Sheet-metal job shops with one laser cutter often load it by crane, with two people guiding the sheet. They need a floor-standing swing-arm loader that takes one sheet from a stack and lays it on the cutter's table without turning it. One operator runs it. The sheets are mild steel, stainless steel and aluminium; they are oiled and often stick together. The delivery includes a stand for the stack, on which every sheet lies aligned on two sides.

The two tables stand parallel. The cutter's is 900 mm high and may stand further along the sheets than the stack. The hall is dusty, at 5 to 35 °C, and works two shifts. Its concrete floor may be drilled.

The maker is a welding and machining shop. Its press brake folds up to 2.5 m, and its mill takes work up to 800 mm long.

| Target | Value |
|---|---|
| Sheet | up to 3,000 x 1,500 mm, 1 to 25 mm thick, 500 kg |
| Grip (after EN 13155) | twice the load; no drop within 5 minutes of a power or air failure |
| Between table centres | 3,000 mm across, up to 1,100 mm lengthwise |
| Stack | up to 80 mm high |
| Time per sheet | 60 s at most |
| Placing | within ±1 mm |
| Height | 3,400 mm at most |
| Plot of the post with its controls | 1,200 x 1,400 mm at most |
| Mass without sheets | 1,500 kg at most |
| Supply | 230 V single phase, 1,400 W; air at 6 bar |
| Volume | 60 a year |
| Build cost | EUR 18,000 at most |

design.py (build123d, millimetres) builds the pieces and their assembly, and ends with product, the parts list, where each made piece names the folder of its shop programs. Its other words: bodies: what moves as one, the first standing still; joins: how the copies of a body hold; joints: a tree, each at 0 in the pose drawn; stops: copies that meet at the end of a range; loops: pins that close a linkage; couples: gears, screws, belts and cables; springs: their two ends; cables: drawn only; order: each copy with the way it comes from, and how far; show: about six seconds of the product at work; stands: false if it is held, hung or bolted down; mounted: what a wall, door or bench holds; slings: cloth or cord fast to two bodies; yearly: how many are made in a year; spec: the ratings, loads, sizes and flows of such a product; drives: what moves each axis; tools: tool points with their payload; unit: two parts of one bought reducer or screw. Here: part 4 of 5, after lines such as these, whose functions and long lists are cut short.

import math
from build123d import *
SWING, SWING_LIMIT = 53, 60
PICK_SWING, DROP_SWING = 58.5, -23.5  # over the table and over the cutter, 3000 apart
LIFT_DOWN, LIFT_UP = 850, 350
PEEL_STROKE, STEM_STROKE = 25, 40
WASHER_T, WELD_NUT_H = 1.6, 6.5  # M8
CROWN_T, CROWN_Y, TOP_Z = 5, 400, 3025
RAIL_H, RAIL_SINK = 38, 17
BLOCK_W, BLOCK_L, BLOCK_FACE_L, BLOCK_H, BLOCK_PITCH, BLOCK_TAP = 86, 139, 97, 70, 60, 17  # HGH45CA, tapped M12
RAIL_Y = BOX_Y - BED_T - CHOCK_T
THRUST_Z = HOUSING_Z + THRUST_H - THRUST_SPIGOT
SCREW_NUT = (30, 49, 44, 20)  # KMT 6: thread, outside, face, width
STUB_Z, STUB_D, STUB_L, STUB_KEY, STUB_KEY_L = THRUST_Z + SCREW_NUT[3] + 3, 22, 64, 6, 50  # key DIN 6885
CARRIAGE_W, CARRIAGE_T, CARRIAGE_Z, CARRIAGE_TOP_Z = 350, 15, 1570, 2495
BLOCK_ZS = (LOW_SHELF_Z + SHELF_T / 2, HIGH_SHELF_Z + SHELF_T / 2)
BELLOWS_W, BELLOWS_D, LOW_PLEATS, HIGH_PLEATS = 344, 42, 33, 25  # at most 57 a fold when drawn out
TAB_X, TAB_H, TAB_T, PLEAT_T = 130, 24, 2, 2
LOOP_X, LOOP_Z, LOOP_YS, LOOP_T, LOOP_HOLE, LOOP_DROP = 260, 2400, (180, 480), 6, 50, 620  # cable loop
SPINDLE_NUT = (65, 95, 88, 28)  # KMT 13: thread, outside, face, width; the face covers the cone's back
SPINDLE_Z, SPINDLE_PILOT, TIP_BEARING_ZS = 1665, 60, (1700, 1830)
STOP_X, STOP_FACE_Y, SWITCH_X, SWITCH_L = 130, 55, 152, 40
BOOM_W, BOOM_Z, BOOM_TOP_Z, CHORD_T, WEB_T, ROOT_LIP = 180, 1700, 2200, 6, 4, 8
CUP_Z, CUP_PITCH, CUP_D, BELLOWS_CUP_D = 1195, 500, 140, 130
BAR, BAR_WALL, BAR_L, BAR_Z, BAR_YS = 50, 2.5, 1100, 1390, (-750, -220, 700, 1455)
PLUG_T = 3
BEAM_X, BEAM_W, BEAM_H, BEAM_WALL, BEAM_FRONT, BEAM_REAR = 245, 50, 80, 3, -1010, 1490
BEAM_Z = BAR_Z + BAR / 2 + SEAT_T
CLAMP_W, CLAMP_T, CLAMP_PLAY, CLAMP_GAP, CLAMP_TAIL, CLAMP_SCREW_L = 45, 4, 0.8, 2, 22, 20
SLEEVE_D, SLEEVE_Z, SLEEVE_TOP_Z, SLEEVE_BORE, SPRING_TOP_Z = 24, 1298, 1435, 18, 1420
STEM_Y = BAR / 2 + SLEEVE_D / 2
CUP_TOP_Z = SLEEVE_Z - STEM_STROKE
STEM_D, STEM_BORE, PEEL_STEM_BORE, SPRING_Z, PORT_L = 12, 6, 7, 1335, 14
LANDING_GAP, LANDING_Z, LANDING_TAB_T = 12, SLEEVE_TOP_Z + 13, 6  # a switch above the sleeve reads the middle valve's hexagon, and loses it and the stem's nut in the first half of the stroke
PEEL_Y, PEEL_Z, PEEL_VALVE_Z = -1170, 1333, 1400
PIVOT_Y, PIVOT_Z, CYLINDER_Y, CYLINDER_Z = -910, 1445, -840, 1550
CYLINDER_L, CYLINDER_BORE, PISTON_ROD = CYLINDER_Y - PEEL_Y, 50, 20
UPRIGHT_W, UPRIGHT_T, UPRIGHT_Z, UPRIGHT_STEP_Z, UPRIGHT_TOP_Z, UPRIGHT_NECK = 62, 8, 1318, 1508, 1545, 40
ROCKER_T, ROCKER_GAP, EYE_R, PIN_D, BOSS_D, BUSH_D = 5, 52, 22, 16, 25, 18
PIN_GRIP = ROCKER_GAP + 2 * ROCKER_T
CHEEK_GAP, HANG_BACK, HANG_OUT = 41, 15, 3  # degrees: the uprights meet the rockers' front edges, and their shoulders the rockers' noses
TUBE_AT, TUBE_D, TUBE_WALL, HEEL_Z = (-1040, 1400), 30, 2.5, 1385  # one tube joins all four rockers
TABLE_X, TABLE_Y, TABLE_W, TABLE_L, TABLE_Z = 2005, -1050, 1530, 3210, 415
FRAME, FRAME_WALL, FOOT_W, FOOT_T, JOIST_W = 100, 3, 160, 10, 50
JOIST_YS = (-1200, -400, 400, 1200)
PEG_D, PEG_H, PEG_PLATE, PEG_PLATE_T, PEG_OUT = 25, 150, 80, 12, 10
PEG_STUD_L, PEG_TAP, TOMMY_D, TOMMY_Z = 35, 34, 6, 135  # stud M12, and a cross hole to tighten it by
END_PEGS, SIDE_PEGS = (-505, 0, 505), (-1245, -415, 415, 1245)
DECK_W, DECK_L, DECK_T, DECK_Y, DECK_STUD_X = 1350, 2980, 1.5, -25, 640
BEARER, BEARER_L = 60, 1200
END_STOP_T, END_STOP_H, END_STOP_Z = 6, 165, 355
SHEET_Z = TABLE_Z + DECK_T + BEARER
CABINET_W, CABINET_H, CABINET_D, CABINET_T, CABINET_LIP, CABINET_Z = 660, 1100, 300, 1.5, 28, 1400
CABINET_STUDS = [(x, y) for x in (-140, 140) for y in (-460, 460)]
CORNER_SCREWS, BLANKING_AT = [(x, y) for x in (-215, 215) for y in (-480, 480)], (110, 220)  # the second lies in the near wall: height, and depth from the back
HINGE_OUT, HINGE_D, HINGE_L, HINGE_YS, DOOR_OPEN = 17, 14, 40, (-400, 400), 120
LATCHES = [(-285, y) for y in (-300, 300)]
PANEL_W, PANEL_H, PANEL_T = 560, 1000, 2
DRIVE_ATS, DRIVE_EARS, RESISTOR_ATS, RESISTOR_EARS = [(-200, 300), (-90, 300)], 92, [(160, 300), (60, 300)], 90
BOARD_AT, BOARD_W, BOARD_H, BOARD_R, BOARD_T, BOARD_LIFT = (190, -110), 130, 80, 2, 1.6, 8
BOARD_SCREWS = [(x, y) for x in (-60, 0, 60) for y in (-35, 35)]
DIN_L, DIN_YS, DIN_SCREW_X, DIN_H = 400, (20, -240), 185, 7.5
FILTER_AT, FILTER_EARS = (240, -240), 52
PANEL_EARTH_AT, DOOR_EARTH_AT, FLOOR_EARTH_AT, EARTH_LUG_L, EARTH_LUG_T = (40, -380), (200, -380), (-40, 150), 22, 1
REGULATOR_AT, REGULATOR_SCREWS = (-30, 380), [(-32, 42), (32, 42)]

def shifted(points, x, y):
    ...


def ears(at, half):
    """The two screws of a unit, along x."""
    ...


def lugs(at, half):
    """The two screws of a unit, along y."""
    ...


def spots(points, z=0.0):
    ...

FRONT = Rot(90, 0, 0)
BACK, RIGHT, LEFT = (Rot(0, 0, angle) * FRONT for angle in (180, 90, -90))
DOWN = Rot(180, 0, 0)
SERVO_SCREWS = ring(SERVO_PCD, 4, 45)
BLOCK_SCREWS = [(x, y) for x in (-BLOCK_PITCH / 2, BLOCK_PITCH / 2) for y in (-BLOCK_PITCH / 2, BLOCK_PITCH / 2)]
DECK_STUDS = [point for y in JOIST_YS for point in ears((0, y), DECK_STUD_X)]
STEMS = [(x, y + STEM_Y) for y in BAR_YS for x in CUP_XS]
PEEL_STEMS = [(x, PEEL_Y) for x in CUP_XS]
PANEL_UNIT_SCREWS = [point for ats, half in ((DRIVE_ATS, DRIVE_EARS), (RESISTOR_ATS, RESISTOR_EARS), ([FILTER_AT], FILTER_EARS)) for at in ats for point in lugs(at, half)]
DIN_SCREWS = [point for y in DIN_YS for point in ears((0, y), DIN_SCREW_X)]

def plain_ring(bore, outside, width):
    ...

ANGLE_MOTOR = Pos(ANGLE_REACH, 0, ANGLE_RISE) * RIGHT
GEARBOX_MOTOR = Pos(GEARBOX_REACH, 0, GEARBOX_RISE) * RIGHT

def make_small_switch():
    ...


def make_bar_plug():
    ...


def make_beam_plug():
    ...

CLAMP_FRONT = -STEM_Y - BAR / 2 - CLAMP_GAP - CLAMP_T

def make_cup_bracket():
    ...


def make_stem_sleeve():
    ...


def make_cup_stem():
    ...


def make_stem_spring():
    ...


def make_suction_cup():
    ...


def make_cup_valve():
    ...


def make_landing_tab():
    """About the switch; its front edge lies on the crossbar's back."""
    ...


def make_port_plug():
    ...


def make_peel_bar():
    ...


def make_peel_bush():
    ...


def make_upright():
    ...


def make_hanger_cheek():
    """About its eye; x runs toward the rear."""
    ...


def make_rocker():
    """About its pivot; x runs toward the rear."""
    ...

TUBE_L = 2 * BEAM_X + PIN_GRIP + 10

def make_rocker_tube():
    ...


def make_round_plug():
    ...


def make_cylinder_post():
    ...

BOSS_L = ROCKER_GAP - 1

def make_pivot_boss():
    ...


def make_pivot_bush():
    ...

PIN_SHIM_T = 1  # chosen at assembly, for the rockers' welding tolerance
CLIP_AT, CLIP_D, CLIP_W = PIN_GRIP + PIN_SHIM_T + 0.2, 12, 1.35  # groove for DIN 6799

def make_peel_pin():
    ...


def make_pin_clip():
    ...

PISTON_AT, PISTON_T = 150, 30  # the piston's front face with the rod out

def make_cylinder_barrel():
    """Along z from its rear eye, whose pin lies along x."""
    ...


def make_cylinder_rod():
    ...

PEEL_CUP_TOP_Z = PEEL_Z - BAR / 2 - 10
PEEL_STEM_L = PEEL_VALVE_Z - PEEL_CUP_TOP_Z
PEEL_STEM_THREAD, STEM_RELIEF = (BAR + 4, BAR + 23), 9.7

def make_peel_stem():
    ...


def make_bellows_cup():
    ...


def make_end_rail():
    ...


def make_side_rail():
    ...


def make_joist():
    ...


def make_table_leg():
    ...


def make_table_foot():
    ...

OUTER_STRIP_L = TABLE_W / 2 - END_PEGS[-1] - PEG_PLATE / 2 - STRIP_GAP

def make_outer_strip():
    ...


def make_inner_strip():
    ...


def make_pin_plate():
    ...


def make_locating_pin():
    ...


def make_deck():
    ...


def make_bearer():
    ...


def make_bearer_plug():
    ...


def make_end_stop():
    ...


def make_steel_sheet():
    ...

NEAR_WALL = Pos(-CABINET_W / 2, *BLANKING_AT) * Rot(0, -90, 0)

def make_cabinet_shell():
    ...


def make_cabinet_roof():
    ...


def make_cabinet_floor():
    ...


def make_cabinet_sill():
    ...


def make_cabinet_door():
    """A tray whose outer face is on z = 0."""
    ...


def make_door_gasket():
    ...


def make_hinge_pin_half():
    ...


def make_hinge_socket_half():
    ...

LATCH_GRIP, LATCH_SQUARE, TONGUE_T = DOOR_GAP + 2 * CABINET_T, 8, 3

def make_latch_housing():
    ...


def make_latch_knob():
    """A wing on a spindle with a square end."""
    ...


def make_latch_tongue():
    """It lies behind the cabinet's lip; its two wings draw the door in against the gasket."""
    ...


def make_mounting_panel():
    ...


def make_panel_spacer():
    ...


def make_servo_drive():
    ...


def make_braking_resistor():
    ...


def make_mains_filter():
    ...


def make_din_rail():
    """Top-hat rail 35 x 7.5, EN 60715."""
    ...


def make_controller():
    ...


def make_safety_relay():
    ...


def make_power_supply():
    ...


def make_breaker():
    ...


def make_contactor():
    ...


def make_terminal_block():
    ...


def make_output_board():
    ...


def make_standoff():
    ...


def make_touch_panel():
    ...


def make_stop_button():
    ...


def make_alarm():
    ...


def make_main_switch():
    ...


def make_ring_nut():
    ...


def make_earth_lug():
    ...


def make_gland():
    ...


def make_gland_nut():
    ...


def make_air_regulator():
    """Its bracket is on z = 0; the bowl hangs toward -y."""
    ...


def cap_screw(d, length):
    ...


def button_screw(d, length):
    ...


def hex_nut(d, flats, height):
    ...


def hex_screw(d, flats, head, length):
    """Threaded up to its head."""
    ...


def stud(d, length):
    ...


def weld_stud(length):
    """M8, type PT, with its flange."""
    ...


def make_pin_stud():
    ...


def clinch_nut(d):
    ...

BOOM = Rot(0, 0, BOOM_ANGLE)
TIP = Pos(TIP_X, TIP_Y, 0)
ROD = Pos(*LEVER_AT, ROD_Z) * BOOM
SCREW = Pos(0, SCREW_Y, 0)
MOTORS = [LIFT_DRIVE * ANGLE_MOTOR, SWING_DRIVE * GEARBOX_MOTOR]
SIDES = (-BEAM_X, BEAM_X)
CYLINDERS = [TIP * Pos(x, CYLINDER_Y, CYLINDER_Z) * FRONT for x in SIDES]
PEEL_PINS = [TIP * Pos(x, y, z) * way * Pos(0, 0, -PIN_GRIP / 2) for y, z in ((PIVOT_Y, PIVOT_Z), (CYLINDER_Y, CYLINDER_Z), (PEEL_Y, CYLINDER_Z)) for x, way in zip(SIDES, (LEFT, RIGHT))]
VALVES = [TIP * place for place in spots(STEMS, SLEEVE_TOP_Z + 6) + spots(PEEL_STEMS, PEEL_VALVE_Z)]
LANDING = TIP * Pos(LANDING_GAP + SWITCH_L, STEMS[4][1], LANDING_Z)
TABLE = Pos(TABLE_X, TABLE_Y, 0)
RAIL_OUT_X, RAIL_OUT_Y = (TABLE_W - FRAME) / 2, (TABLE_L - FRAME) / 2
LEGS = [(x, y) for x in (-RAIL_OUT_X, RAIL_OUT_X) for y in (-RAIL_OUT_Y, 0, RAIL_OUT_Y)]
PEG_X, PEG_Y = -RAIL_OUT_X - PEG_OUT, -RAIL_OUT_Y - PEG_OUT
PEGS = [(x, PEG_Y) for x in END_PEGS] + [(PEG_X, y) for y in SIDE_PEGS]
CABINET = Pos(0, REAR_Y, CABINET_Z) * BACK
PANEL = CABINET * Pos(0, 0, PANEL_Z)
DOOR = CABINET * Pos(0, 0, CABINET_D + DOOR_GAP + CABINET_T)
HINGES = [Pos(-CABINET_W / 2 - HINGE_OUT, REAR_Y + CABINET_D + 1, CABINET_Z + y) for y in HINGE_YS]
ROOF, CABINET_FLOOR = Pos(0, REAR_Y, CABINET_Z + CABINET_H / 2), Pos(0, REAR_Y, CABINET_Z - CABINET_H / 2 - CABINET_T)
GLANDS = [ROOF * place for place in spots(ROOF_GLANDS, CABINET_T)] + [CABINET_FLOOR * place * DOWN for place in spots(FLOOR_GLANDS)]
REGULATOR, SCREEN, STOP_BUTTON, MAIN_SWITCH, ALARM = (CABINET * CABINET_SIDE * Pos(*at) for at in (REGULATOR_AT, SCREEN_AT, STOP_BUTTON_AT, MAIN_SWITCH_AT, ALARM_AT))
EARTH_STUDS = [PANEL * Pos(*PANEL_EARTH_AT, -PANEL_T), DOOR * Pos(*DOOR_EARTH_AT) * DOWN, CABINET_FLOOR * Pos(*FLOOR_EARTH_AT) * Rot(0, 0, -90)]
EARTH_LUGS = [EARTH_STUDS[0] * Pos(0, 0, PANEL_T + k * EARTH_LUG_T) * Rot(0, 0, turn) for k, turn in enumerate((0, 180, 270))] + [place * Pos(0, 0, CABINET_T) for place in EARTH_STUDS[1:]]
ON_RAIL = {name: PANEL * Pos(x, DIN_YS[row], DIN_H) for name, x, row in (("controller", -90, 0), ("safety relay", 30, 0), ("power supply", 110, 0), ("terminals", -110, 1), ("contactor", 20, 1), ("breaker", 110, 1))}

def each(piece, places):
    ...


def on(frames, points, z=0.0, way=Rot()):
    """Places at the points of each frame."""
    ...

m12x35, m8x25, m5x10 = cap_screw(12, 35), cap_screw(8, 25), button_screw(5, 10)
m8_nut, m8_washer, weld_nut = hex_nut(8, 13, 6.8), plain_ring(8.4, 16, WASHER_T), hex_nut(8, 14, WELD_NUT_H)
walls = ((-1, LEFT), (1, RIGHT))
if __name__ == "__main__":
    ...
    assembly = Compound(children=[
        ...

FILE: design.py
        *each(make_bar_plug(), [TIP * Pos(side * (BAR_L / 2 - PLUG_T), y, z) * way for side, way in walls for y, z in [(y, BAR_Z) for y in BAR_YS] + [(PEEL_Y, PEEL_Z)]]),  # Bar plug
        *each(make_beam_plug(), [TIP * Pos(x, y, BEAM_Z + BEAM_H / 2) * way for y, way in ((BEAM_FRONT, FRONT), (BEAM_REAR, BACK)) for x in SIDES]),  # Beam plug
        *each(make_cup_bracket(), on([TIP], STEMS, BAR_Z - CLAMP_PLAY / 2)),  # Cup bracket
        *each(hex_screw(8, 13, 5.3, CLAMP_SCREW_L), on([TIP], shifted(STEMS, 0, -STEM_Y - BAR / 2 - CLAMP_SCREW_L), BAR_Z - CLAMP_PLAY / 2, FRONT)),  # Clamp screw
        *each(weld_nut, on([TIP], shifted(STEMS, 0, CLAMP_FRONT), BAR_Z - CLAMP_PLAY / 2, FRONT)),  # Clamp weld nut
        *each(hex_nut(8, 13, 4), on([TIP], shifted(STEMS, 0, CLAMP_FRONT - WELD_NUT_H), BAR_Z - CLAMP_PLAY / 2, FRONT)),  # Clamp lock nut
        *each(make_stem_sleeve(), on([TIP], STEMS, SLEEVE_Z)),  # Stem sleeve
        *each(hex_nut(SLEEVE_D, 36, 12), on([TIP], STEMS, BAR_Z + BAR / 2 + CLAMP_T)),  # Sleeve nut
        *each(make_stem_spring(), on([TIP], STEMS, SPRING_Z)),  # Stem spring
        *each(make_cup_stem(), on([TIP], STEMS, CUP_TOP_Z)),  # Cup stem
        *each(hex_nut(STEM_D, 18, 6), on([TIP], STEMS, SLEEVE_TOP_Z)),  # Stem nut
        *each(make_suction_cup(), on([TIP], STEMS, CUP_Z)),  # Suction cup
        *each(make_cup_valve(), VALVES),  # Cup valve
        *each(make_port_plug(), [valve * Pos(-32, 0, 26) * LEFT for valve in VALVES[::3]]),  # Port plug
        LANDING * RIGHT * Pos(0, 0, -LANDING_TAB_T) * make_landing_tab(),  # Landing tab-1
        LANDING * LEFT * make_small_switch(),  # Landing switch-1

        TIP * Pos(0, PEEL_Y, PEEL_Z) * make_peel_bar(),  # Peel bar-1
        *each(make_peel_bush(), on([TIP], PEEL_STEMS, PEEL_Z - BAR / 2)),  # Peel bush
        *each(make_upright(), [TIP * Pos(x, PEEL_Y - BAR / 2, UPRIGHT_Z) * FRONT for x in SIDES]),  # Upright
        *each(make_rocker(), [TIP * Pos(x + out, PIVOT_Y, PIVOT_Z) * RIGHT for x in SIDES for out in (-PIN_GRIP / 2, ROCKER_GAP / 2)]),  # Rocker
        TIP * Pos(-TUBE_L / 2, *TUBE_AT) * RIGHT * make_rocker_tube(),  # Rocker tube-1
        *each(make_round_plug(), [TIP * Pos(side * TUBE_L / 2, *TUBE_AT) * way for side, way in walls]),  # Round plug
        *each(make_hanger_cheek(), [TIP * Pos(x + out, PEEL_Y, CYLINDER_Z) * RIGHT for x in SIDES for out in (-CHEEK_GAP / 2 - ROCKER_T, CHEEK_GAP / 2)]),  # Hanger cheek
        *each(make_cylinder_post(), [TIP * Pos(x + out, CYLINDER_Y, CYLINDER_Z) * RIGHT for x in SIDES for out in (-PIN_GRIP / 2, BEAM_W / 2)]),  # Cylinder post
        *each(make_pivot_boss(), [TIP * Pos(x - BOSS_L / 2, PIVOT_Y, PIVOT_Z) * RIGHT for x in SIDES]),  # Pivot boss
        *each(make_pivot_bush(), [TIP * Pos(x - BEAM_W / 2, PIVOT_Y, PIVOT_Z) * RIGHT for x in SIDES]),  # Pivot bush
        *each(make_peel_pin(), PEEL_PINS),  # Peel pin
        *each(plain_ring(PIN_D, 22, PIN_SHIM_T), on(PEEL_PINS, [(0, 0)], PIN_GRIP)),  # Pin shim
        *each(make_pin_clip(), [pin * Pos(0, 0, CLIP_AT) * Rot(0, 0, -90) for pin in PEEL_PINS]),  # Pin clip
        *each(make_cylinder_barrel(), CYLINDERS),  # Peel cylinder barrel
        *each(make_cylinder_rod(), CYLINDERS),  # Peel cylinder rod
        *each(make_peel_stem(), on([TIP], PEEL_STEMS, PEEL_CUP_TOP_Z)),  # Peel stem
        *each(hex_nut(20, 30, 10), on([TIP], PEEL_STEMS, PEEL_Z + BAR / 2)),  # Peel stem nut
        *each(make_bellows_cup(), on([TIP], PEEL_STEMS, CUP_Z)),  # Bellows suction cup

        *each(make_end_rail(), [TABLE * Rot(0, 0, turn) * Pos(0, -RAIL_OUT_Y, TABLE_Z - FRAME / 2) for turn in (0, 180)]),  # End rail
        *each(make_side_rail(), [TABLE * Rot(0, 0, turn) * Pos(0, -RAIL_OUT_X, TABLE_Z - FRAME / 2) for turn in (-90, 90)]),  # Side rail
        *each(make_joist(), [TABLE * Pos(0, y, TABLE_Z - FRAME / 2) for y in JOIST_YS]),  # Joist
        *each(make_table_leg(), on([TABLE], LEGS, FOOT_T)),  # Table leg
        *each(make_table_foot(), on([TABLE], LEGS, 0, Rot(0, 0, 90))),  # Table foot
        *each(make_outer_strip(), on([TABLE], ears((0, PEG_Y), (TABLE_W - OUTER_STRIP_L) / 2), TABLE_Z)),  # Outer strip
        *each(make_inner_strip(), on([TABLE], ears((0, PEG_Y), END_PEGS[-1] / 2), TABLE_Z)),  # Inner strip
        *each(make_pin_plate(), on([TABLE], PEGS, TABLE_Z)),  # Pin plate
        *each(make_pin_stud(), on([TABLE], PEGS, TABLE_Z + PEG_STUD_L)),  # Pin stud
        *each(make_locating_pin(), on([TABLE], PEGS, TABLE_Z + PEG_PLATE_T)),  # Locating pin
        TABLE * Pos(0, DECK_Y, TABLE_Z) * make_deck(),  # Deck-1
        *each(make_bearer(), [TABLE * Pos(0, y, SHEET_Z - BEARER / 2) for y in JOIST_YS]),  # Bearer
        *each(make_bearer_plug(), [TABLE * Pos(side * (BEARER_L / 2 - PLUG_T), y, SHEET_Z - BEARER / 2) * way for side, way in walls for y in JOIST_YS]),  # Bearer plug
        TABLE * Pos(-50, TABLE_L / 2 - FRAME, END_STOP_Z) * FRONT * make_end_stop(),  # End stop-1
        *each(weld_stud(12), on([TABLE], DECK_STUDS, TABLE_Z)),  # Deck stud
        *each(m8_washer, on([TABLE], DECK_STUDS, TABLE_Z + DECK_T)),  # Deck washer
        *each(m8_nut, on([TABLE], DECK_STUDS, TABLE_Z + DECK_T + WASHER_T)),  # Deck nut
        TABLE * Pos(PEG_X + PEG_D / 2, PEG_Y + PEG_D / 2, SHEET_Z) * make_steel_sheet(),  # Steel sheet-1

        CABINET * make_cabinet_shell(),  # Cabinet shell-1
        ROOF * make_cabinet_roof(),  # Cabinet roof-1
        CABINET_FLOOR * make_cabinet_floor(),  # Cabinet floor-1
        *each(make_cabinet_sill(), on([CABINET], lugs((0, 0), (CABINET_H - CABINET_LIP) / 2), CABINET_D - CABINET_T)),  # Cabinet sill
        *each(clinch_nut(5), on([REGULATOR], REGULATOR_SCREWS, -CABINET_T, DOWN) + on([CABINET * NEAR_WALL], [(0, 0)], -CABINET_T, DOWN)),  # Clinch nut
        CABINET * NEAR_WALL * m5x10,  # Blanking screw-1
        *each(make_gland(), GLANDS),  # Cable gland
        *each(make_gland_nut(), [place * Pos(0, 0, -CABINET_T) * DOWN for place in GLANDS]),  # Gland nut
        *each(make_panel_spacer(), on([CABINET], CABINET_STUDS + CORNER_SCREWS, CABINET_T)),  # Panel spacer
        PANEL * Pos(0, 0, -PANEL_T) * make_mounting_panel(),  # Mounting panel-1
        *each(weld_stud(25), on([CABINET], CABINET_STUDS)),  # Cabinet stud
        *each(button_screw(8, 25), on([CABINET], CORNER_SCREWS, 0, DOWN)),  # Panel corner screw
        *each(m8_nut, on([PANEL], CABINET_STUDS + CORNER_SCREWS)),  # Cabinet nut
        *each(clinch_nut(4), on([PANEL], PANEL_UNIT_SCREWS + DIN_SCREWS, -PANEL_T, DOWN)),  # Panel clinch nut

        *each(make_servo_drive(), on([PANEL], DRIVE_ATS)),  # Servo drive
        *each(make_braking_resistor(), on([PANEL], RESISTOR_ATS)),  # Braking resistor
        PANEL * Pos(*FILTER_AT) * make_mains_filter(),  # Mains filter-1
        *each(make_din_rail(), [PANEL * Pos(0, y, 0) for y in DIN_YS]),  # DIN rail
        *each(cap_screw(4, 8), on([PANEL], PANEL_UNIT_SCREWS, 3) + on([PANEL], DIN_SCREWS, 1)),  # Panel screw
        ON_RAIL["controller"] * make_controller(),  # Controller-1
        ON_RAIL["safety relay"] * make_safety_relay(),  # Safety relay-1
        ON_RAIL["power supply"] * make_power_supply(),  # Power supply-1
        ON_RAIL["terminals"] * make_terminal_block(),  # Terminal block-1
        ON_RAIL["contactor"] * make_contactor(),  # Contactor-1
        ON_RAIL["breaker"] * make_breaker(),  # Circuit breaker-1
        *each(make_standoff(), on([PANEL], shifted(BOARD_SCREWS, *BOARD_AT), -PANEL_T)),  # Standoff
        PANEL * Pos(*BOARD_AT, BOARD_LIFT) * make_output_board(),  # Output board-1
        *each(button_screw(3, 6), on([PANEL], shifted(BOARD_SCREWS, *BOARD_AT), BOARD_LIFT + BOARD_T)),  # Board screw
        DOOR * make_cabinet_door(),  # Cabinet door-1
        DOOR * Pos(0, 0, -CABINET_T) * DOWN * make_door_gasket(),  # Door gasket-1
        *each(make_hinge_pin_half(), HINGES),  # Hinge pin half
        *each(make_hinge_socket_half(), HINGES),  # Hinge socket half
        *each(make_latch_housing(), on([DOOR], LATCHES)),  # Latch housing
        *each(make_latch_knob(), on([DOOR], LATCHES)),  # Latch knob
        *each(make_latch_tongue(), on([DOOR], LATCHES)),  # Latch tongue
        *each(m5x10, on([DOOR], LATCHES, -LATCH_GRIP - TONGUE_T, DOWN)),  # Tongue screw
        SCREEN * make_touch_panel(),  # Touch panel-1
        STOP_BUTTON * make_stop_button(),  # Emergency stop button-1
        MAIN_SWITCH * make_main_switch(),  # Main switch-1
        ALARM * make_alarm(),  # Vacuum alarm-1
        *each(make_ring_nut(), on([STOP_BUTTON, MAIN_SWITCH, ALARM], [(0, 0)], -CABINET_T, DOWN) + on([DOOR], LATCHES, -CABINET_T, DOWN)),  # Ring nut
        *each(stud(6, 16), EARTH_STUDS),  # Earth stud
        *each(make_earth_lug(), EARTH_LUGS),  # Earth lug
        *each(hex_nut(6, 10, 5.2), on(EARTH_LUGS[2:], [(0, 0)], EARTH_LUG_T)),  # Earth nut
        REGULATOR * make_air_regulator(),  # Air regulator-1
        *each(m5x10, on([REGULATOR], REGULATOR_SCREWS, 3)),  # Regulator screw
    ])


# The product

GREY, BLUE, DARK, BLACK, STONE = "#cfcfd6 paint", "#3566e6 paint", "#333333 paint", "#141414 paint", "#66635f paint"
S235, S355, DC01, C45, CRMO, FREE = "mild steel S235", "structural steel S355", "steel DC01", "steel C45", "alloy steel 42CrMo4", "free-cutting steel 11SMnPb30"


def made(material, finish, *names, **more):
    return {name: {"folder": name.lower().replace(" ", "_"), "material": material, "finish": finish, **more} for name in names}


def bought(name, material, finish, grams, threads=()):
    return {"bought": name, "material": material, "finish": finish, "grams": grams, **({"threads": list(threads)} if threads else {})}


def standard(name, *pieces):
    return {piece: {"bought": name} for piece in pieces}


def thread(male, d, pitch, start, end, place=Pos()):
    return {"male": male, "d": d, "pitch": pitch, "from": point(place, 0, 0, start), "to": point(place, 0, 0, end)}


def tapped(d, pitch, depth, places):
    return [thread(False, d, pitch, 0, -depth, place) for place in places]


def point(place, x=0.0, y=0.0, z=0.0):
    return [round(v, 3) for v in (place * Pos(x, y, z)).position]


def way(place, x, y, z):
    return [round(b - a, 3) for a, b in zip(point(place), point(place, x, y, z))]


def some(name, first, last=None):
    """Copies 1 to first, or first to last."""
    return [f"{name}-{k}" for k in (range(1, first + 1) if last is None else range(first, last + 1))]


def one(*names):
    return [f"{name}-1" for name in names]


def joined(kind, first, others):
    return [[first, other, kind] for other in others]


def paired(kind, firsts, seconds):
    return [[a, b, kind] for a, b in zip(firsts, seconds)]


def put(copies, origin=None, travel=100, **more):
    return {"put": [copies] if isinstance(copies, str) else copies, **({"from": origin, "travel": travel} if origin else {}), **more}


def group(name, *steps):
    return {"group": name, "steps": list(steps)}


SERVO = "AC servo motor 600 W, 230 V, 60 mm flange, 1.91 N m, 3000 rpm (6000 at most), holding brake 2.4 N m 24 V, absolute encoder"
LIFT_REDUCER = "right-angle planetary reducer 75 with keyed hollow shaft 22, ratio 10:1, 60 N m"
SWING_REDUCER = "hollow cycloidal reducer 220 with right-angle planetary input and torque arm, ratio 1000:1, 1400 N m (3100 at peak), play under 1 arc minute"
HIGH_ROLLERS = "sealed spherical roller bearing 23024-2CS, 120 x 180 x 46"
LOW_ROLLERS = "sealed spherical roller bearing BS2-2212-2RS, 60 x 110 x 34"
DOOR_HINGE = "weld-on lift-off hinge 80 with a stop at 120 degrees"
DOOR_LATCH = "quarter-turn cam latch with lockable wing knob, IP65"
CHOCKING = "steel-filled epoxy resin for machine seats, cast in place"
BALL_SCREW = "ball screw 40 x 10, C5, with flanged nut DIN 69051, steel safety nut and machined ends"
THRUST_BEARING = "angular contact ball bearing pair 7206 DB, 30 x 62 x 32"
FOOT_BEARING = "cylindrical roller bearing NU205 C3, 25 x 52 x 15"
TAPER_BEARING = "tapered roller bearing 32014, 70 x 110 x 25"
ROD_END = "rod end bearing M20 x 1.5, bore 20, ISO 12240-4"
AIR_CYLINDER = "pneumatic cylinder, bore 50, stroke 25, 6 bar, with eyes"
STEEL, PLASTIC, ALLOY = "steel C45", "PA6-GF30", "aluminium 6061-T6"
MOTOR_SEAT = lambda place: tapped(5, 0.8, 14, [place * spot for spot in spots(SERVO_SCREWS)])

PIECES = {
    **made(S235, GREY, "Base plate", "Front gusset", "Side gusset", "Apron", "Head plate", "Head cover", "Head back", "Loop bracket", "Column lid", "Loop arm"),
    **made(S355, GREY, "Column face", "Column side", "Column diaphragm", "Rail bed", "Lift stop", "Carriage plate", "Lower shelf", "Upper shelf", "Carriage rib", "Shelf gusset", "Stop block", "Torque fork"),
    **made(DC01, GREY, "Left guard", "Right guard", "Hood wall", "Hood top", "Hood strip", "Cabinet shell", "Cabinet roof", "Cabinet floor", "Cabinet sill", "Cabinet door"),
    **made(S235, "blackened steel", "Nut bracket", "Foot block"),
    **made(S355, "blackened steel", "Drive plate"),
    **made(C45, "blackened steel", "Thrust housing", "Thrust cap", "Lower cartridge", "Upper cartridge", "Spindle housing"),
    **made(CRMO, "blackened steel", "Upper trunnion", "Lower trunnion", "Spindle"),
    **made(S355, BLUE, "Boom chord", "Boom web", "Root shell", "Bulkhead", "Lower pad", "Upper pad", "Tip floor", "Tip wall", "Tip rib", "Tip side"),
    **made(S235, BLUE, "Tip tie", "Hub crank", "Hub drum", "Hub plate", "Hub rib", "Crank web", "Rocker", "Rocker tube", "Cylinder post"),
    **made(DC01, BLUE, "Tip cover"),
    **made(S235, DARK, "Tie rod", "Rod plug", "Beam", "Beam strap", "Bar seat", "Crossbar", "Peel bar", "Peel bush", "Pivot boss", "Landing tab"),
    **made(S235, STONE, "Hub lug", "Upright", "Hanger cheek", "Cup bracket"),
    **made(FREE, "zinc steel", "Rod spacer", "Cup stem"),
    **made(FREE, "zinc steel", "Peel stem", threads=[thread(True, 16, 1.5, -PORT_L, -3), thread(True, 20, 1.5, *PEEL_STEM_THREAD), thread(True, STEM_D, 1.5, PEEL_STEM_L + 3, PEEL_STEM_L + 12)]),
    **made(C45, "zinc steel", "Peel pin"),
    **made(FREE, "blackened steel", "Stem sleeve"),
    **made("spring steel", "spring steel", "Stem spring"),
    **made(ALLOY, "aluminium", "Manifold"),
    **made(S235, GREY, "End rail", "Side rail", "Joist", "Table leg", "Table foot", "Outer strip", "Inner strip", "Pin plate"),
    **made(C45, "blackened steel", "Locating pin"),
    **made(S235, BLACK, "Deck", "Bearer", "End stop"),
    **made("galvanised steel DX51D", "zinc steel", "Mounting panel"),
    **made("FR4", "green plastic", "Output board"),
    "Steel sheet": {"bought": "hot-rolled sheet 3000 x 1500 x 4", "material": S235, "finish": "#4f4f52 paint", "prop": True},

    "Guide rail": bought("profile rail HGR45, 1940 long", STEEL, "steel", 20200),
    "Guide block": bought("profile rail block HGH45CA with wipers", STEEL, "steel", 2730, tapped(12, 1.75, BLOCK_TAP, spots(BLOCK_SCREWS, BLOCK_H))),
    **{name: bought(CHOCKING, "resin", "grey plastic", grams) for name, grams in (("Rail chock", 820), ("Block chock", 35), ("Bracket chock", 37), ("Thrust chock", 20))},
    "Ball screw": bought(BALL_SCREW, STEEL, "steel", 15200, [thread(True, 30, 1.5, STUB_Z, THRUST_Z - 2)]),
    "Ball nut": bought(BALL_SCREW, STEEL, "steel", 1600),
    "Safety nut": bought(BALL_SCREW, STEEL, "steel", 780),
    "Buffer": bought("polyurethane buffer 25 x 30, 92 Shore A, stud M6", "TPU", "black rubber", 30, [thread(True, 6, 1, 0, -10)]),
    "Foot bearing inner ring": bought(FOOT_BEARING, "bearing steel 100Cr6", "steel", 35),
    "Foot bearing outer ring": bought(FOOT_BEARING, "bearing steel 100Cr6", "steel", 105),
    "Thrust bearing inner ring": bought(THRUST_BEARING, "bearing steel 100Cr6", "steel", 180),
    "Thrust bearing outer ring": bought(THRUST_BEARING, "bearing steel 100Cr6", "steel", 240),
    "Screw lock nut": bought("precision lock nut KMT 6, M30 x 1.5, with three locking screws", STEEL, "steel", 170, [thread(False, SCREW_NUT[0], 1.5, 0, SCREW_NUT[3])]),
    "Rod lock washer": bought("wedge lock washer DIN 25201 20", STEEL, "zinc steel", 8),
    "Clamp weld nut": bought("hexagon weld nut DIN 929 M8", S235, STONE, 5, [thread(False, 8, 1.25, 0, WELD_NUT_H)]),
    **{name: bought(f"weld stud ISO 13918 M8 x {length}", S235, "steel", grams, [thread(True, 8, 1.25, length, 1.5)]) for name, length, grams in (("Cabinet stud", 25, 8), ("Deck stud", 12, 4))},
    "Cable cleat": bought("twin cable cleat for cables 8 and 6, with weld base", DC01, "zinc steel", 70),
    "Lift reducer case": bought(LIFT_REDUCER, ALLOY, "#55565a paint", 2900, MOTOR_SEAT(ANGLE_MOTOR)),
    "Lift reducer input": bought(LIFT_REDUCER, STEEL, "steel", 700),
    "Lift reducer output": bought(LIFT_REDUCER, STEEL, "steel", 900),
    "Swing reducer case": bought(SWING_REDUCER, STEEL, "#55565a paint", 17500, MOTOR_SEAT(GEARBOX_MOTOR)),
    "Swing reducer input": bought(SWING_REDUCER, STEEL, "steel", 800),
    "Swing reducer output": bought(SWING_REDUCER, STEEL, "steel", 5700),
    "Servo motor case": bought(SERVO, ALLOY, "#3a3a3e paint", 1800),
    "Servo motor rotor": bought(SERVO, STEEL, "steel", 550),
    "Lift limit switch": bought("inductive proximity switch M18, 24 V, PNP", "brass C360", "black plastic", 60, [thread(True, 18, 1, 0, -16)]),
    "Switch nut": bought("thin nut M18 x 1", "brass C360", "chrome", 8, [thread(False, 18, 1, 0, 4)]),
    **{name: bought(f"inductive proximity switch M12, {kind}, 24 V, PNP", "brass C360", "chrome", 35, [thread(True, 12, 1, 0, SWITCH_L)])
       for name, kind in (("Swing limit switch", "4 mm"), ("Landing switch", "flush, 4 mm on all metals (factor 1)"))},
    "Swing buffer": bought("polyurethane buffer 50 x 40, 95 Shore A, on a steel plate with stud M10, 220 J", "TPU", "black rubber", 150, [thread(True, 10, 1.5, 0, -16)]),
    "Lower bellows": bought("pleated way cover 344 wide, 33 folds, coated fabric", "fabric", "black fabric", 1500),
    "Upper bellows": bought("pleated way cover 344 wide, 25 folds, coated fabric", "fabric", "black fabric", 1250, tapped(5, 0.8, 6, spots(ears((0, BELLOWS_D / 2), TAB_X), TOP_Z - CARRIAGE_TOP_Z))),
    "Loop fitting": bought("conduit fitting M50 for corrugated conduit 42", PLASTIC, "black plastic", 50, [thread(True, LOOP_HOLE, 1.5, 0, 14)]),
    "Loop fitting nut": bought("gland lock nut M50 x 1.5", PLASTIC, "black plastic", 12, [thread(False, LOOP_HOLE, 1.5, 0, 7)]),
    **{f"{name} ring": bought(unit, "bearing steel 100Cr6", "steel", grams)
       for name, unit, grams in (("Upper bearing outer", HIGH_ROLLERS, 1400), ("Upper bearing inner", HIGH_ROLLERS, 2800), ("Lower bearing outer", LOW_ROLLERS, 450), ("Lower bearing inner", LOW_ROLLERS, 850))},
    "Bearing cup": bought(TAPER_BEARING, "bearing steel 100Cr6", "steel", 300),
    "Bearing cone": bought(TAPER_BEARING, "bearing steel 100Cr6", "steel", 560),
    "Shaft seal": bought("radial shaft seal 80 x 110 x 10, NBR", "rubber NBR", "black rubber", 60),
    "Lock nut": bought("precision lock nut KMT 13, M65 x 2, with three locking screws", STEEL, "steel", 760, [thread(False, SPINDLE_NUT[0], 2, 0, SPINDLE_NUT[3])]),
    "Drum grommet": bought("rubber grommet 40 x 34 for a wall of 6", "rubber EPDM", "black rubber", 6),
    "Vacuum reservoir": bought("vacuum reservoir 5 litres", "stainless steel 304", "stainless steel", 2900),
    "Ejector": bought("multistage vacuum ejector, 340 l/min, 0.9 bar, with filter, silencer, check valve and vacuum switch 24 V with analogue output", PLASTIC, "black plastic", 900),
    "Valve island": bought("valve island, 24 V 3 W a coil: a 3/2 valve, normally open, for the ejector and a 5/2 valve for the cylinders", ALLOY, "aluminium", 650),
    "Vacuum valve": bought("3/2 vacuum solenoid valve G1/2, normally open, 24 V 8 W", ALLOY, "aluminium", 480),
    "Rod end": bought(ROD_END, STEEL, "zinc steel", 290, [thread(True, 20, 1.5, 30, 78, RIGHT)]),
    "Rod end ball": bought(ROD_END, "bearing steel 100Cr6", "steel", 80),
    "Outlet fitting": bought("push-in fitting M12 x 1.5 for hose 10", "brass C360", "chrome", 22, [thread(True, 12, 1.5, 0, -8)]),
    "Inlet fitting": bought("push-in fitting M16 x 1.5 for hose 14", "brass C360", "chrome", 38, [thread(True, 16, 1.5, 0, -8)]),
    "Bar plug": bought("ribbed tube plug 50 x 50", "HDPE", "#333333 plastic", 11),
    "Beam plug": bought("ribbed tube plug 80 x 50", "HDPE", "#333333 plastic", 17),
    "Round plug": bought("ribbed tube plug 30", "HDPE", "#333333 plastic", 3),
    "Bearer plug": bought("ribbed tube plug 60 x 60", "HDPE", "black plastic", 15),
    "Suction cup": bought("flat vacuum suction cup 140, NBR on a metal plate, port M16 x 1.5", "rubber NBR", "black rubber", 480, tapped(16, 1.5, 16, [Pos(0, 0, CUP_TOP_Z - CUP_Z)])),
    "Bellows suction cup": bought("bellows vacuum suction cup 130, NBR on a metal plate, port M16 x 1.5", "rubber NBR", "black rubber", 560, tapped(16, 1.5, 16, [Pos(0, 0, PEEL_CUP_TOP_Z - CUP_Z)])),
    "Cup valve": bought("shut-off valve M12 x 1.5 with two push-in ports 10, and a flow check that shuts an open cup", "brass C360", "black plastic", 70, tapped(12, 1.5, 14, [DOWN])),
    "Port plug": bought("push-in blanking plug 10", "acetal (POM)", "black plastic", 2),
    "Pin shim": bought("shim ring DIN 988 16 x 22 x 1", STEEL, "steel", 1.4),
    "Pivot bush": bought("wrapped bronze bush 16 x 18 x 50", "phosphor bronze", "bronze", 22),
    "Peel cylinder barrel": bought(AIR_CYLINDER, ALLOY, "#2f3fb8 paint", 950),
    "Peel cylinder rod": bought(AIR_CYLINDER, STEEL, "chrome", 600),
    "Gland nut": bought("gland lock nut M16 x 1.5", PLASTIC, "grey plastic", 2, [thread(False, 16, 1.5, 0, 5)]),
    "Panel spacer": bought("steel spacer 8.4 x 18 x 12.5", S235, "zinc steel", 19),
    "Servo drive": bought("servo drive 750 W, 230 V, 4.5 A (13.5 A peak), with safe torque off and brake signal", "PC-ABS V0", "#3a3a3e plastic", 1400),
    "Braking resistor": bought("braking resistor 50 ohm 200 W, aluminium housed", ALLOY, "aluminium", 480),
    "Mains filter": bought("mains filter 250 V 10 A", DC01, "zinc steel", 350),
    "DIN rail": bought("top-hat rail 35 x 7.5, 400 long", DC01, "zinc steel", 140),
    "Controller": bought("programmable controller 24 V, 16 inputs, one analogue input of 12 bits, 16 outputs, two axes", "PC-ABS V0", "grey plastic", 520),
    "Safety relay": bought("safety relay 24 V, two channels, with feedback input and contacts delayed by 1 s", "PC-ABS V0", "yellow plastic", 330),
    "Power supply": bought("power supply 230 V to 24 V, 5 A", "PC-ABS V0", "grey plastic", 600),
    "Terminal block": bought("terminal block, 16 ways with earth terminals", "PA6 V0", "grey plastic", 160),
    "Contactor": bought("contactor 12 A, coil 24 V, with mirror contact", "PA6 V0", "grey plastic", 330),
    "Circuit breaker": bought("circuit breaker (fuse) 2 poles C10, 230 V", "PA6 V0", "white plastic", 220),
    "Touch panel": bought("touch panel 7 inch, 24 V", "PC-ABS V0", "black plastic", 600),
    "Emergency stop button": bought("emergency stop button 22 mm, two break contacts", "PC", "red plastic", 60, [thread(True, 22, 1, 0, -14)]),
    "Main switch": bought("main switch 22 mm, 2 poles, 230 V 16 A", "PC", "red plastic", 110, [thread(True, 22, 1, 0, -14)]),
    "Vacuum alarm": bought("flashing buzzer 22 mm, 24 V, 90 dB", "PC", "red plastic", 25, [thread(True, 22, 1, 0, -14)]),
    "Door gasket": bought("self-adhesive hollow sponge profile 14 x 15, EPDM", "foam", "black rubber", 220),
    "Hinge pin half": bought(DOOR_HINGE, S235, GREY, 75),
    "Hinge socket half": bought(DOOR_HINGE, S235, GREY, 40),
    "Latch housing": bought(DOOR_LATCH, PLASTIC, "black plastic", 10, [thread(True, 22, 1, 0, -13)]),
    "Latch knob": bought(DOOR_LATCH, "zinc", "black plastic", 60, tapped(5, 0.8, 14, [Pos(0, 0, 0.2 - LATCH_GRIP - TONGUE_T) * DOWN])),
    "Latch tongue": bought("winged tongue for a cam latch, square 8, 26 long", DC01, "zinc steel", 22),
    "Ring nut": bought("ring nut M22 x 1", PLASTIC, "black plastic", 4, [thread(False, 22, 1, 0, 7)]),
    "Earth lug": bought("ring terminal M6 for 2.5 mm2", "copper", "chrome", 2),
    "Air regulator": bought("filter regulator G1/2 with lockable 3/2 shut-off valve, gauge and pressure switch, 10 bar", ALLOY, "black plastic", 1000),
    **standard("ISO4762 M20x80", "Rod bolt"),
    **standard("ISO4762 M16x100", "Drive screw"),
    **standard("ISO4017 M12x60", "Fork screw"),
    **standard("ISO4762 M12x35", "Rail screw", "Bracket screw", "Spindle screw"),
    **standard("ISO4762 M12x30", "Block screw"),
    **standard("ISO4762 M12x25", "Trunnion screw", "Hub screw"),
    **standard("ISO4762 M10x30", "Swing reducer screw"),
    **standard("ISO4762 M8x45", "Foot block screw", "Nut screw"),
    **standard("ISO4762 M8x25", "Cartridge screw"),
    **standard("ISO4762 M6x70", "Thrust screw"),
    **standard("ISO4762 M6x40", "Manifold screw"),
    **standard("ISO4762 M6x20", "Lift reducer screw"),
    **standard("ISO4762 M6x16", "Unit screw"),
    **standard("ISO4762 M5x20", "Servo screw"),
    **standard("ISO4762 M4x8", "Panel screw"),
    **standard("ISO7380 M5x10", "Guard screw", "Lid screw", "Bellows screw", "Hood screw", "Hood strip screw", "Cover screw", "Regulator screw", "Tongue screw", "Blanking screw"),
    **standard("ISO7380 M8x25", "Panel corner screw"),
    **standard("ISO7045 M3x6", "Board screw"),
    **standard("ISO4017 M8x20", "Clamp screw"),
    **standard("ISO4032 M20", "Rod nut"),
    **standard("ISO4032 M8", "Deck nut", "Cabinet nut"),
    **standard("ISO7089 M8", "Foot block washer", "Deck washer"),
    **standard("ISO7089 M6", "Thrust washer"),
    **standard("ISO4026 M12x35", "Pin stud"),
    **standard("ISO4032 M6", "Earth nut"),
    **standard("ISO4035 M24x1.5", "Sleeve nut"),
    **standard("ISO4035 M20x1.5", "Jam nut", "Peel stem nut"),
    **standard("ISO4035 M12x1.5", "Stem nut"),
    **standard("ISO4035 M12", "Fork lock nut"),
    **standard("ISO4035 M8", "Clamp lock nut"),
    **standard("DIN6799 12", "Pin clip"),
    **standard("CLINCH M5", "Clinch nut", "Hood clinch nut"),
    **standard("CLINCH M4", "Panel clinch nut"),
    **standard("STUD M6x16", "Earth stud"),
    **standard("STANDOFF M3x10", "Standoff"),
    **standard("GLAND M16", "Cable gland"),
}

CUPS = range(1, len(STEMS) + 1)
BODIES = {
    "column": one("Base plate"),
    "carriage": one("Carriage plate", "Lower shelf", "Upper shelf", "Loop arm", "Torque fork", "Ball nut", "Safety nut", "Nut bracket", "Bracket chock", "Swing reducer case", "Hood wall", "Hood top", "Loop fitting", "Loop fitting nut",
                    "Lower cartridge", "Upper cartridge", "Lower bearing outer ring", "Upper bearing outer ring", "Rod end ball", "Rod spacer", "Rod bolt", "Rod lock washer", "Rod nut")
    + some("Guide block", 4) + some("Block chock", 4) + some("Nut screw", 8) + some("Carriage rib", 2) + some("Shelf gusset", 2) + some("Block screw", 16) + some("Bracket screw", 4)
    + ["Servo motor case-2"] + some("Servo screw", 5, 8) + some("Cartridge screw", 16) + some("Stop block", 2) + some("Swing buffer", 2) + some("Fork screw", 2) + some("Fork lock nut", 2)
    + some("Hood strip", 2) + some("Hood clinch nut", 4) + some("Hood strip screw", 4) + some("Swing limit switch", 2) + some("Hood screw", 4) + some("Bellows screw", 4),
    "boom": one("Root shell", "Tip floor", "Tip wall", "Tip rib", "Tip cover", "Spindle housing", "Shaft seal", "Vacuum reservoir", "Ejector", "Valve island", "Vacuum valve", "Lower pad", "Upper pad", "Lower trunnion", "Upper trunnion",
                "Lower bearing inner ring", "Upper bearing inner ring", "Drive plate", "Swing reducer output")
    + some("Boom chord", 2) + some("Boom web", 2) + some("Bulkhead", 3) + some("Tip side", 2) + some("Tip tie", 2) + some("Cover screw", 6) + some("Unit screw", 8)
    + some("Trunnion screw", 8) + some("Drive screw", 8) + some("Swing reducer screw", 12) + some("Bearing cup", 2) + some("Cartridge screw", 17, 24),
    "tie rod": one("Tie rod") + some("Rod plug", 2) + some("Rod end", 2) + some("Jam nut", 2),
    "frame": one("Spindle", "Lock nut", "Hub crank", "Hub drum", "Drum grommet", "Hub plate", "Crank web", "Manifold", "Inlet fitting", "Landing tab", "Landing switch")
    + ["Rod end ball-2", "Rod spacer-2", "Rod bolt-2", "Rod lock washer-2", "Rod nut-2"]
    + some("Bearing cone", 2) + some("Hub rib", 2) + some("Spindle screw", 8) + some("Manifold screw", 2) + some("Outlet fitting", 5) + some("Beam", 2) + some("Beam strap", 2) + some("Bar seat", 8) + some("Crossbar", 4)
    + some("Hub lug", 4) + some("Hub screw", 8) + some("Bar plug", 4) + some("Bar plug", 6, 9) + some("Beam plug", 4) + some("Cup bracket", 12) + some("Clamp screw", 12) + some("Stem sleeve", 12)
    + some("Clamp weld nut", 12) + some("Clamp lock nut", 12) + some("Sleeve nut", 12) + some("Stem spring", 12) + some("Cylinder post", 4) + some("Pivot boss", 2) + some("Pivot bush", 2) + some("Peel pin", 3, 4) + some("Pin shim", 3, 4) + some("Pin clip", 3, 4),
    "rockers": one("Rocker tube") + some("Rocker", 4) + some("Round plug", 2) + [f"{name}-{k}" for name in ("Peel pin", "Pin shim", "Pin clip") for k in (1, 2, 5, 6)],
    "peel bar": one("Peel bar") + some("Peel bush", 3) + some("Upright", 2) + some("Hanger cheek", 4) + some("Peel stem", 3) + some("Peel stem nut", 3) + some("Bellows suction cup", 3) + some("Cup valve", 13, 15)
    + ["Port plug-5", "Bar plug-5", "Bar plug-10"],
    **{f"barrel {k}": [f"Peel cylinder barrel-{k}"] for k in (1, 2)},
    **{f"piston {k}": [f"Peel cylinder rod-{k}"] for k in (1, 2)},
    **{f"cup {k}": [f"{name}-{k}" for name in ("Cup stem", "Stem nut", "Suction cup", "Cup valve")] + [f"Port plug-{k // 3 + 1}"] * (k % 3 == 1) for k in CUPS},
    "lift screw": one("Ball screw", "Foot bearing inner ring", "Thrust bearing inner ring", "Screw lock nut", "Lift reducer output"),
    "lift rotor": one("Lift reducer input", "Servo motor rotor"),
    "swing rotor": ["Swing reducer input-1", "Servo motor rotor-2"],
    "door": ["Cabinet door-1", "Door gasket-1", "Earth stud-2", "Earth lug-4", "Earth nut-2"] + some("Hinge socket half", 2) + some("Latch housing", 2) + some("Ring nut", 4, 5),
    **{f"latch {k}": [f"{name}-{k}" for name in ("Latch knob", "Latch tongue", "Tongue screw")] for k in (1, 2)},
}

# Welds are MAG fillet or butt welds, stitched on thin covers and the deck; studs and nuts are stud and projection welded.
# A mandrel through both bores holds the shelves, and the boom's pads, in line within 0.5 while they are welded.
JOINS = [
    *joined("weld", "Base plate-1", some("Column face", 2) + some("Column side", 2) + one("Apron") + some("Front gusset", 2) + some("Side gusset", 6)),
    *[join for side in some("Column side", 2) for join in joined("weld", side, some("Column face", 2) + some("Column diaphragm", 7) + one("Head plate"))],
    *joined("weld", "Column face-1", some("Column diaphragm", 7) + one("Head plate") + some("Front gusset", 2) + some("Rail bed", 2) + some("Lift stop", 4)),
    *joined("weld", "Column face-2", one("Head plate") + some("Side gusset", 5, 6) + some("Cable cleat", 2) + some("Cabinet stud", 4)),
    *paired("weld", some("Column side", 2) + ["Column side-2"], some("Side gusset", 3, 4) + one("Loop bracket")),
    *paired("weld", some("Front gusset", 2) * 2, some("Side gusset", 2) + one("Apron", "Apron")),
    *joined("weld", "Head cover-1", one("Head plate", "Head back")),
    *paired("glue", some("Rail chock", 2) + one("Thrust chock"), some("Rail bed", 2) + one("Head plate")),
    *joined("glue", "Carriage plate-1", some("Block chock", 4) + one("Bracket chock")),
    *joined("weld", "Carriage plate-1", one("Lower shelf", "Upper shelf", "Loop arm", "Torque fork") + some("Carriage rib", 2) + some("Shelf gusset", 2)),
    *joined("weld", "Lower shelf-1", some("Carriage rib", 2) + some("Shelf gusset", 2)),
    *joined("weld", "Upper shelf-1", some("Carriage rib", 2) + some("Stop block", 2)),
    ["Hood wall-1", "Hood top-1", "weld"],
    *paired("weld", some("Boom chord", 2), one("Lower pad", "Upper pad")),
    *[join for chord in some("Boom chord", 2) for join in joined("weld", chord, some("Boom web", 2) + one("Root shell"))],
    *joined("weld", "Boom web-1", some("Bulkhead", 3) + one("Root shell", "Tip wall")),
    *joined("weld", "Boom web-2", some("Bulkhead", 3) + one("Root shell", "Tip wall")),
    *joined("weld", "Tip wall-1", ["Boom chord-2", "Tip floor-1"] + some("Tip side", 2)),
    *joined("weld", "Tip rib-1", one("Tip wall") + some("Tip side", 2)),
    *joined("weld", "Tip floor-1", ["Boom chord-1"] + some("Tip side", 2)),
    *[join for side in some("Tip side", 2) for join in joined("weld", side, some("Tip tie", 2))],
    *joined("weld", "Tie rod-1", some("Rod plug", 2)),
    *joined("weld", "Hub drum-1", one("Hub crank", "Hub plate", "Crank web")),
    *joined("weld", "Hub plate-1", some("Hub rib", 2) + one("Crank web")),
    ["Hub crank-1", "Crank web-1", "weld"],
    *paired("weld", some("Beam", 2) * 4, some("Bar seat", 8)),
    *paired("weld", sorted(some("Crossbar", 4) * 2), some("Bar seat", 8)),
    *paired("weld", sorted(some("Beam", 2) * 2), some("Hub lug", 4)),
    *paired("weld", sorted(some("Beam", 2) * 2), some("Cylinder post", 4)),
    *paired("weld", some("Beam", 2) * 2, some("Pivot boss", 2) + some("Beam strap", 2)),
    *paired("weld", some("Cup bracket", 12), some("Clamp weld nut", 12)),
    ["Crossbar-2", "Landing tab-1", "weld"],
    *joined("weld", "Peel bar-1", some("Peel bush", 3) + some("Upright", 2) + some("Hanger cheek", 4)),
    *paired("weld", sorted(some("Upright", 2) * 2), some("Hanger cheek", 4)),
    *joined("weld", "Rocker tube-1", some("Rocker", 4)),
    *[join for rail in some("Side rail", 2) for join in joined("weld", rail, some("End rail", 2) + some("Joist", 4))],
    *paired("weld", sorted(some("Side rail", 2) * 3), some("Table leg", 6)),
    *paired("weld", some("Table foot", 6), some("Table leg", 6)),
    *joined("weld", "End rail-1", some("Outer strip", 2) + some("Inner strip", 2) + some("Pin plate", 3)),
    *joined("weld", "Side rail-1", some("Pin plate", 4, 7)),
    ["End rail-2", "End stop-1", "weld"],
    *paired("weld", sorted(some("Joist", 4) * 2), some("Deck stud", 8)),
    *joined("weld", "Deck-1", some("Bearer", 4)),
    *joined("rests", "Steel sheet-1", some("Bearer", 4)),
    *joined("weld", "Cabinet shell-1", one("Cabinet roof", "Cabinet floor") + some("Hinge pin half", 2)),
    *paired("weld", one("Cabinet floor", "Cabinet roof"), some("Cabinet sill", 2)),
    *joined("weld", "Cabinet door-1", some("Hinge socket half", 2)),
    ["Door gasket-1", "Cabinet door-1", "glue"],
    *joined("press", "Cabinet shell-1", some("Clinch nut", 3)),
    *joined("press", "Hood top-1", some("Hood clinch nut", 4)),
    *joined("press", "Mounting panel-1", some("Standoff", 6) + some("Panel clinch nut", 14)),
    *paired("press", some("Earth stud", 3), one("Mounting panel", "Cabinet door", "Cabinet floor")),
    *joined("snap", "DIN rail-1", one("Controller", "Safety relay", "Power supply")),
    *joined("snap", "DIN rail-2", one("Terminal block", "Contactor", "Circuit breaker")),
    ["Touch panel-1", "Cabinet shell-1", "snap"],
    ["Drum grommet-1", "Hub drum-1", "snap"],
    *paired("snap", some("Pin clip", 6), some("Peel pin", 6)),
    *joined("press", "Ball screw-1", one("Foot bearing inner ring", "Thrust bearing inner ring")),
    ["Foot bearing outer ring-1", "Foot block-1", "press"],
    *paired("press", one("Lift reducer input", "Swing reducer input"), some("Servo motor rotor", 2)),  # the reducers' own clamping hubs
    *paired("press", one("Lower bearing outer ring", "Upper bearing outer ring"), one("Lower cartridge", "Upper cartridge")),
    *joined("press", "Spindle housing-1", some("Bearing cup", 2) + one("Shaft seal")),
    ["Bearing cone-1", "Spindle-1", "press"],
    *paired("press", some("Pivot bush", 2), some("Pivot boss", 2)),
    *paired("press", some("Bar plug", 10), (some("Crossbar", 4) + one("Peel bar")) * 2),
    *paired("press", some("Beam plug", 4), some("Beam", 2) * 2),
    *joined("press", "Rocker tube-1", some("Round plug", 2)),
    *paired("press", some("Bearer plug", 8), some("Bearer", 4) * 2),
    *paired("press", some("Port plug", 5), some("Cup valve", 15)[::3]),  # held by the ports' collets
]

UP, UNDERSIDE, AHEAD, BEHIND, EAST, WEST = [0, 0, 1], [0, 0, -1], [0, -1, 0], [0, 1, 0], [1, 0, 0], [-1, 0, 0]
OUTWARD, INWARD, NEAR, FAR = (way(BOOM, *v) for v in ((1, 0, 0), (-1, 0, 0), (0, -1, 0), (0, 1, 0)))
SWING_RANGE = [-SWING_LIMIT - SWING, SWING_LIMIT - SWING]


def peel_angle(length):
    """The angle at the rockers' pivot between the cylinder's two eyes."""
    front, rear = (math.hypot(y - PIVOT_Y, CYLINDER_Z - PIVOT_Z) for y in (PEEL_Y, CYLINDER_Y))
    return math.degrees(math.acos((front ** 2 + rear ** 2 - length ** 2) / (2 * front * rear)))


PEEL_RANGE = math.floor(10 * (peel_angle(CYLINDER_L) - peel_angle(CYLINDER_L - PEEL_STROKE))) / 10
CURL = 4  # how far the sheet's edge comes in as it rises
EYE_IN = Vector(PEEL_Y - PIVOT_Y, CYLINDER_Z - PIVOT_Z).rotate(Axis.Z, -PEEL_RANGE).X + PIVOT_Y - PEEL_Y
HANG_PEELED = round(math.degrees(math.asin((EYE_IN - CURL) / (CYLINDER_Z - CUP_Z))) - PEEL_RANGE, 1)


def hinge(name, base, moves, at, axis=UP, **more):
    return {"name": name, "type": "hinge", "on": base, "moves": moves, "at": at, "axis": axis, **more}


JOINTS = [
    {"name": "lift", "type": "slide", "on": "column", "moves": "carriage", "at": [0, RAIL_Y - RAIL_H, sum(BLOCK_ZS) / 2], "axis": UP, "range": [-LIFT_DOWN, LIFT_UP],
     "after": {"swing": DROP_SWING - SWING}},
    hinge("swing", "carriage", "boom", [0, 0, (BOOM_Z + BOOM_TOP_Z) / 2], range=SWING_RANGE),
    hinge("heading", "boom", "frame", point(TIP, z=sum(TIP_BEARING_ZS) / 2)),
    hinge("tie rod", "carriage", "tie rod", point(ROD)),
    hinge("peel", "frame", "rockers", point(TIP, 0, PIVOT_Y, PIVOT_Z), WEST, range=[0, PEEL_RANGE]),
    hinge("hanger", "rockers", "peel bar", point(TIP, 0, PEEL_Y, CYLINDER_Z), WEST, range=[-HANG_BACK, HANG_OUT], holds_by="load"),
    *[hinge(f"cylinder {k}", "frame", f"barrel {k}", point(place), WEST) for k, place in enumerate(CYLINDERS, 1)],
    *[{"name": f"piston {k}", "type": "slide", "on": f"barrel {k}", "moves": f"piston {k}", "at": point(place, z=PISTON_AT), "axis": BEHIND, "range": [0, PEEL_STROKE]} for k, place in enumerate(CYLINDERS, 1)],
    *[{"name": f"cup {k}", "type": "slide", "on": "frame", "moves": f"cup {k}", "at": point(TIP, x, y, SPRING_Z), "axis": UP, "range": [0, STEM_STROKE]} for k, (x, y) in zip(CUPS, STEMS)],
    hinge("lift screw", "column", "lift screw", point(SCREW, z=THRUST_Z)),
    hinge("lift rotor", "column", "lift rotor", point(MOTORS[0]), EAST),
    hinge("swing rotor", "carriage", "swing rotor", point(MOTORS[1]), EAST),
    hinge("door", "column", "door", point(HINGES[0]), range=[0, DOOR_OPEN], after={"latch 1": 90, "latch 2": 90}),
    *[hinge(f"latch {k}", "door", f"latch {k}", point(DOOR, *at), BEHIND, holds_by=[f"Latch tongue-{k}", "Cabinet shell-1"]) for k, at in enumerate(LATCHES, 1)],
]

ORDER = [
    put("Base plate-1"),
    put("Column face-1", UP), put("Column side-1", WEST), put("Column side-2", EAST), put(some("Column diaphragm", 7), BEHIND, 320), put("Column face-2", BEHIND),
    put(some("Front gusset", 2), AHEAD),
    put("Apron-1", UP, 600),
    put(["Side gusset-1", "Side gusset-3"], WEST), put(["Side gusset-2", "Side gusset-4"], EAST), put(some("Side gusset", 5, 6), BEHIND),
    put(some("Rail bed", 2) + some("Lift stop", 4), AHEAD),
    put("Head plate-1", UP), put("Head cover-1", UP), put("Head back-1", BEHIND), put("Loop bracket-1", EAST), put(some("Cable cleat", 2) + some("Cabinet stud", 4), BEHIND),
    put(some("Rail chock", 2), in_place="poured"), put(some("Guide rail", 2), AHEAD), put(some("Rail screw", 38), AHEAD),
    put(["Guide block-1", "Guide block-3"], path=[[0, 0, 1100], [0, -200, 0]]),
    put(["Guide block-2", "Guide block-4"], path=[[0, 0, 510], [0, -200, 0]]),
    put(some("Buffer", 2), UP), put(some("Buffer", 3, 4), UNDERSIDE),
    group("foot block", put("Foot block-1"), put(one("Foot bearing inner ring", "Foot bearing outer ring"), UP)),
    group("ball screw", put(one("Ball screw", "Ball nut", "Safety nut")), put("Nut bracket-1", UP, 760), put(some("Nut screw", 8), UNDERSIDE), put("@foot block", UNDERSIDE)),
    put("@ball screw", path=[[0, 0, -150], [0, -200, 0]]),
    put(some("Foot block washer", 2), UNDERSIDE), put(some("Foot block screw", 2), UNDERSIDE),
    # Thrust housing, carriage and nut bracket are set true on jacks, resin is injected under them, and their screws are tightened once it has cured
    put("Thrust chock-1", in_place="poured"), put("Thrust housing-1", UP, 140), put(one("Thrust bearing inner ring", "Thrust bearing outer ring"), UP, 130), put("Screw lock nut-1", UP), put("Thrust cap-1", UP),
    put(some("Thrust washer", 4), UNDERSIDE, 30), put(some("Thrust screw", 4), UNDERSIDE, 80),
    group("lift drive", put(one("Lift reducer case", "Lift reducer input", "Lift reducer output")), put(one("Servo motor case", "Servo motor rotor"), EAST), put(some("Servo screw", 4), EAST, 200)),
    put("@lift drive", UP), put(some("Lift reducer screw", 4), UP),
    group("carriage", put("Carriage plate-1"), put(one("Lower shelf", "Upper shelf", "Loop arm", "Torque fork"), AHEAD), put(some("Carriage rib", 2), AHEAD, 450), put(some("Shelf gusset", 2), UNDERSIDE),
          put(some("Stop block", 2), AHEAD, 400)),
    put(some("Block chock", 4) + one("Bracket chock"), in_place="poured"), put("@carriage", AHEAD), put(some("Block screw", 16) + some("Bracket screw", 4), AHEAD, 60),
    put(some("Swing buffer", 2), AHEAD), put(some("Swing limit switch", 2), UNDERSIDE),
    group("upper chord", put("Boom chord-2"), put("Upper pad-1", UNDERSIDE)),
    group("boom", put("Boom chord-1"), put("Lower pad-1", UP), put("Boom web-1", UP), put(some("Bulkhead", 3), FAR, 200), put("Boom web-2", FAR), put("Root shell-1", INWARD), put("@upper chord", UP),
          put("Tip floor-1", OUTWARD), put("Tip wall-1", UP, 600), put("Tip rib-1", OUTWARD), put("Tip side-1", NEAR), put("Tip side-2", FAR), put(some("Tip tie", 2), UP)),
    put("@boom", OUTWARD, 600),
    put("Lower trunnion-1", UNDERSIDE, 120), put(some("Trunnion screw", 8), UNDERSIDE, 120),
    group("lower cartridge", put("Lower cartridge-1"), put(one("Lower bearing outer ring", "Lower bearing inner ring"), UP)),
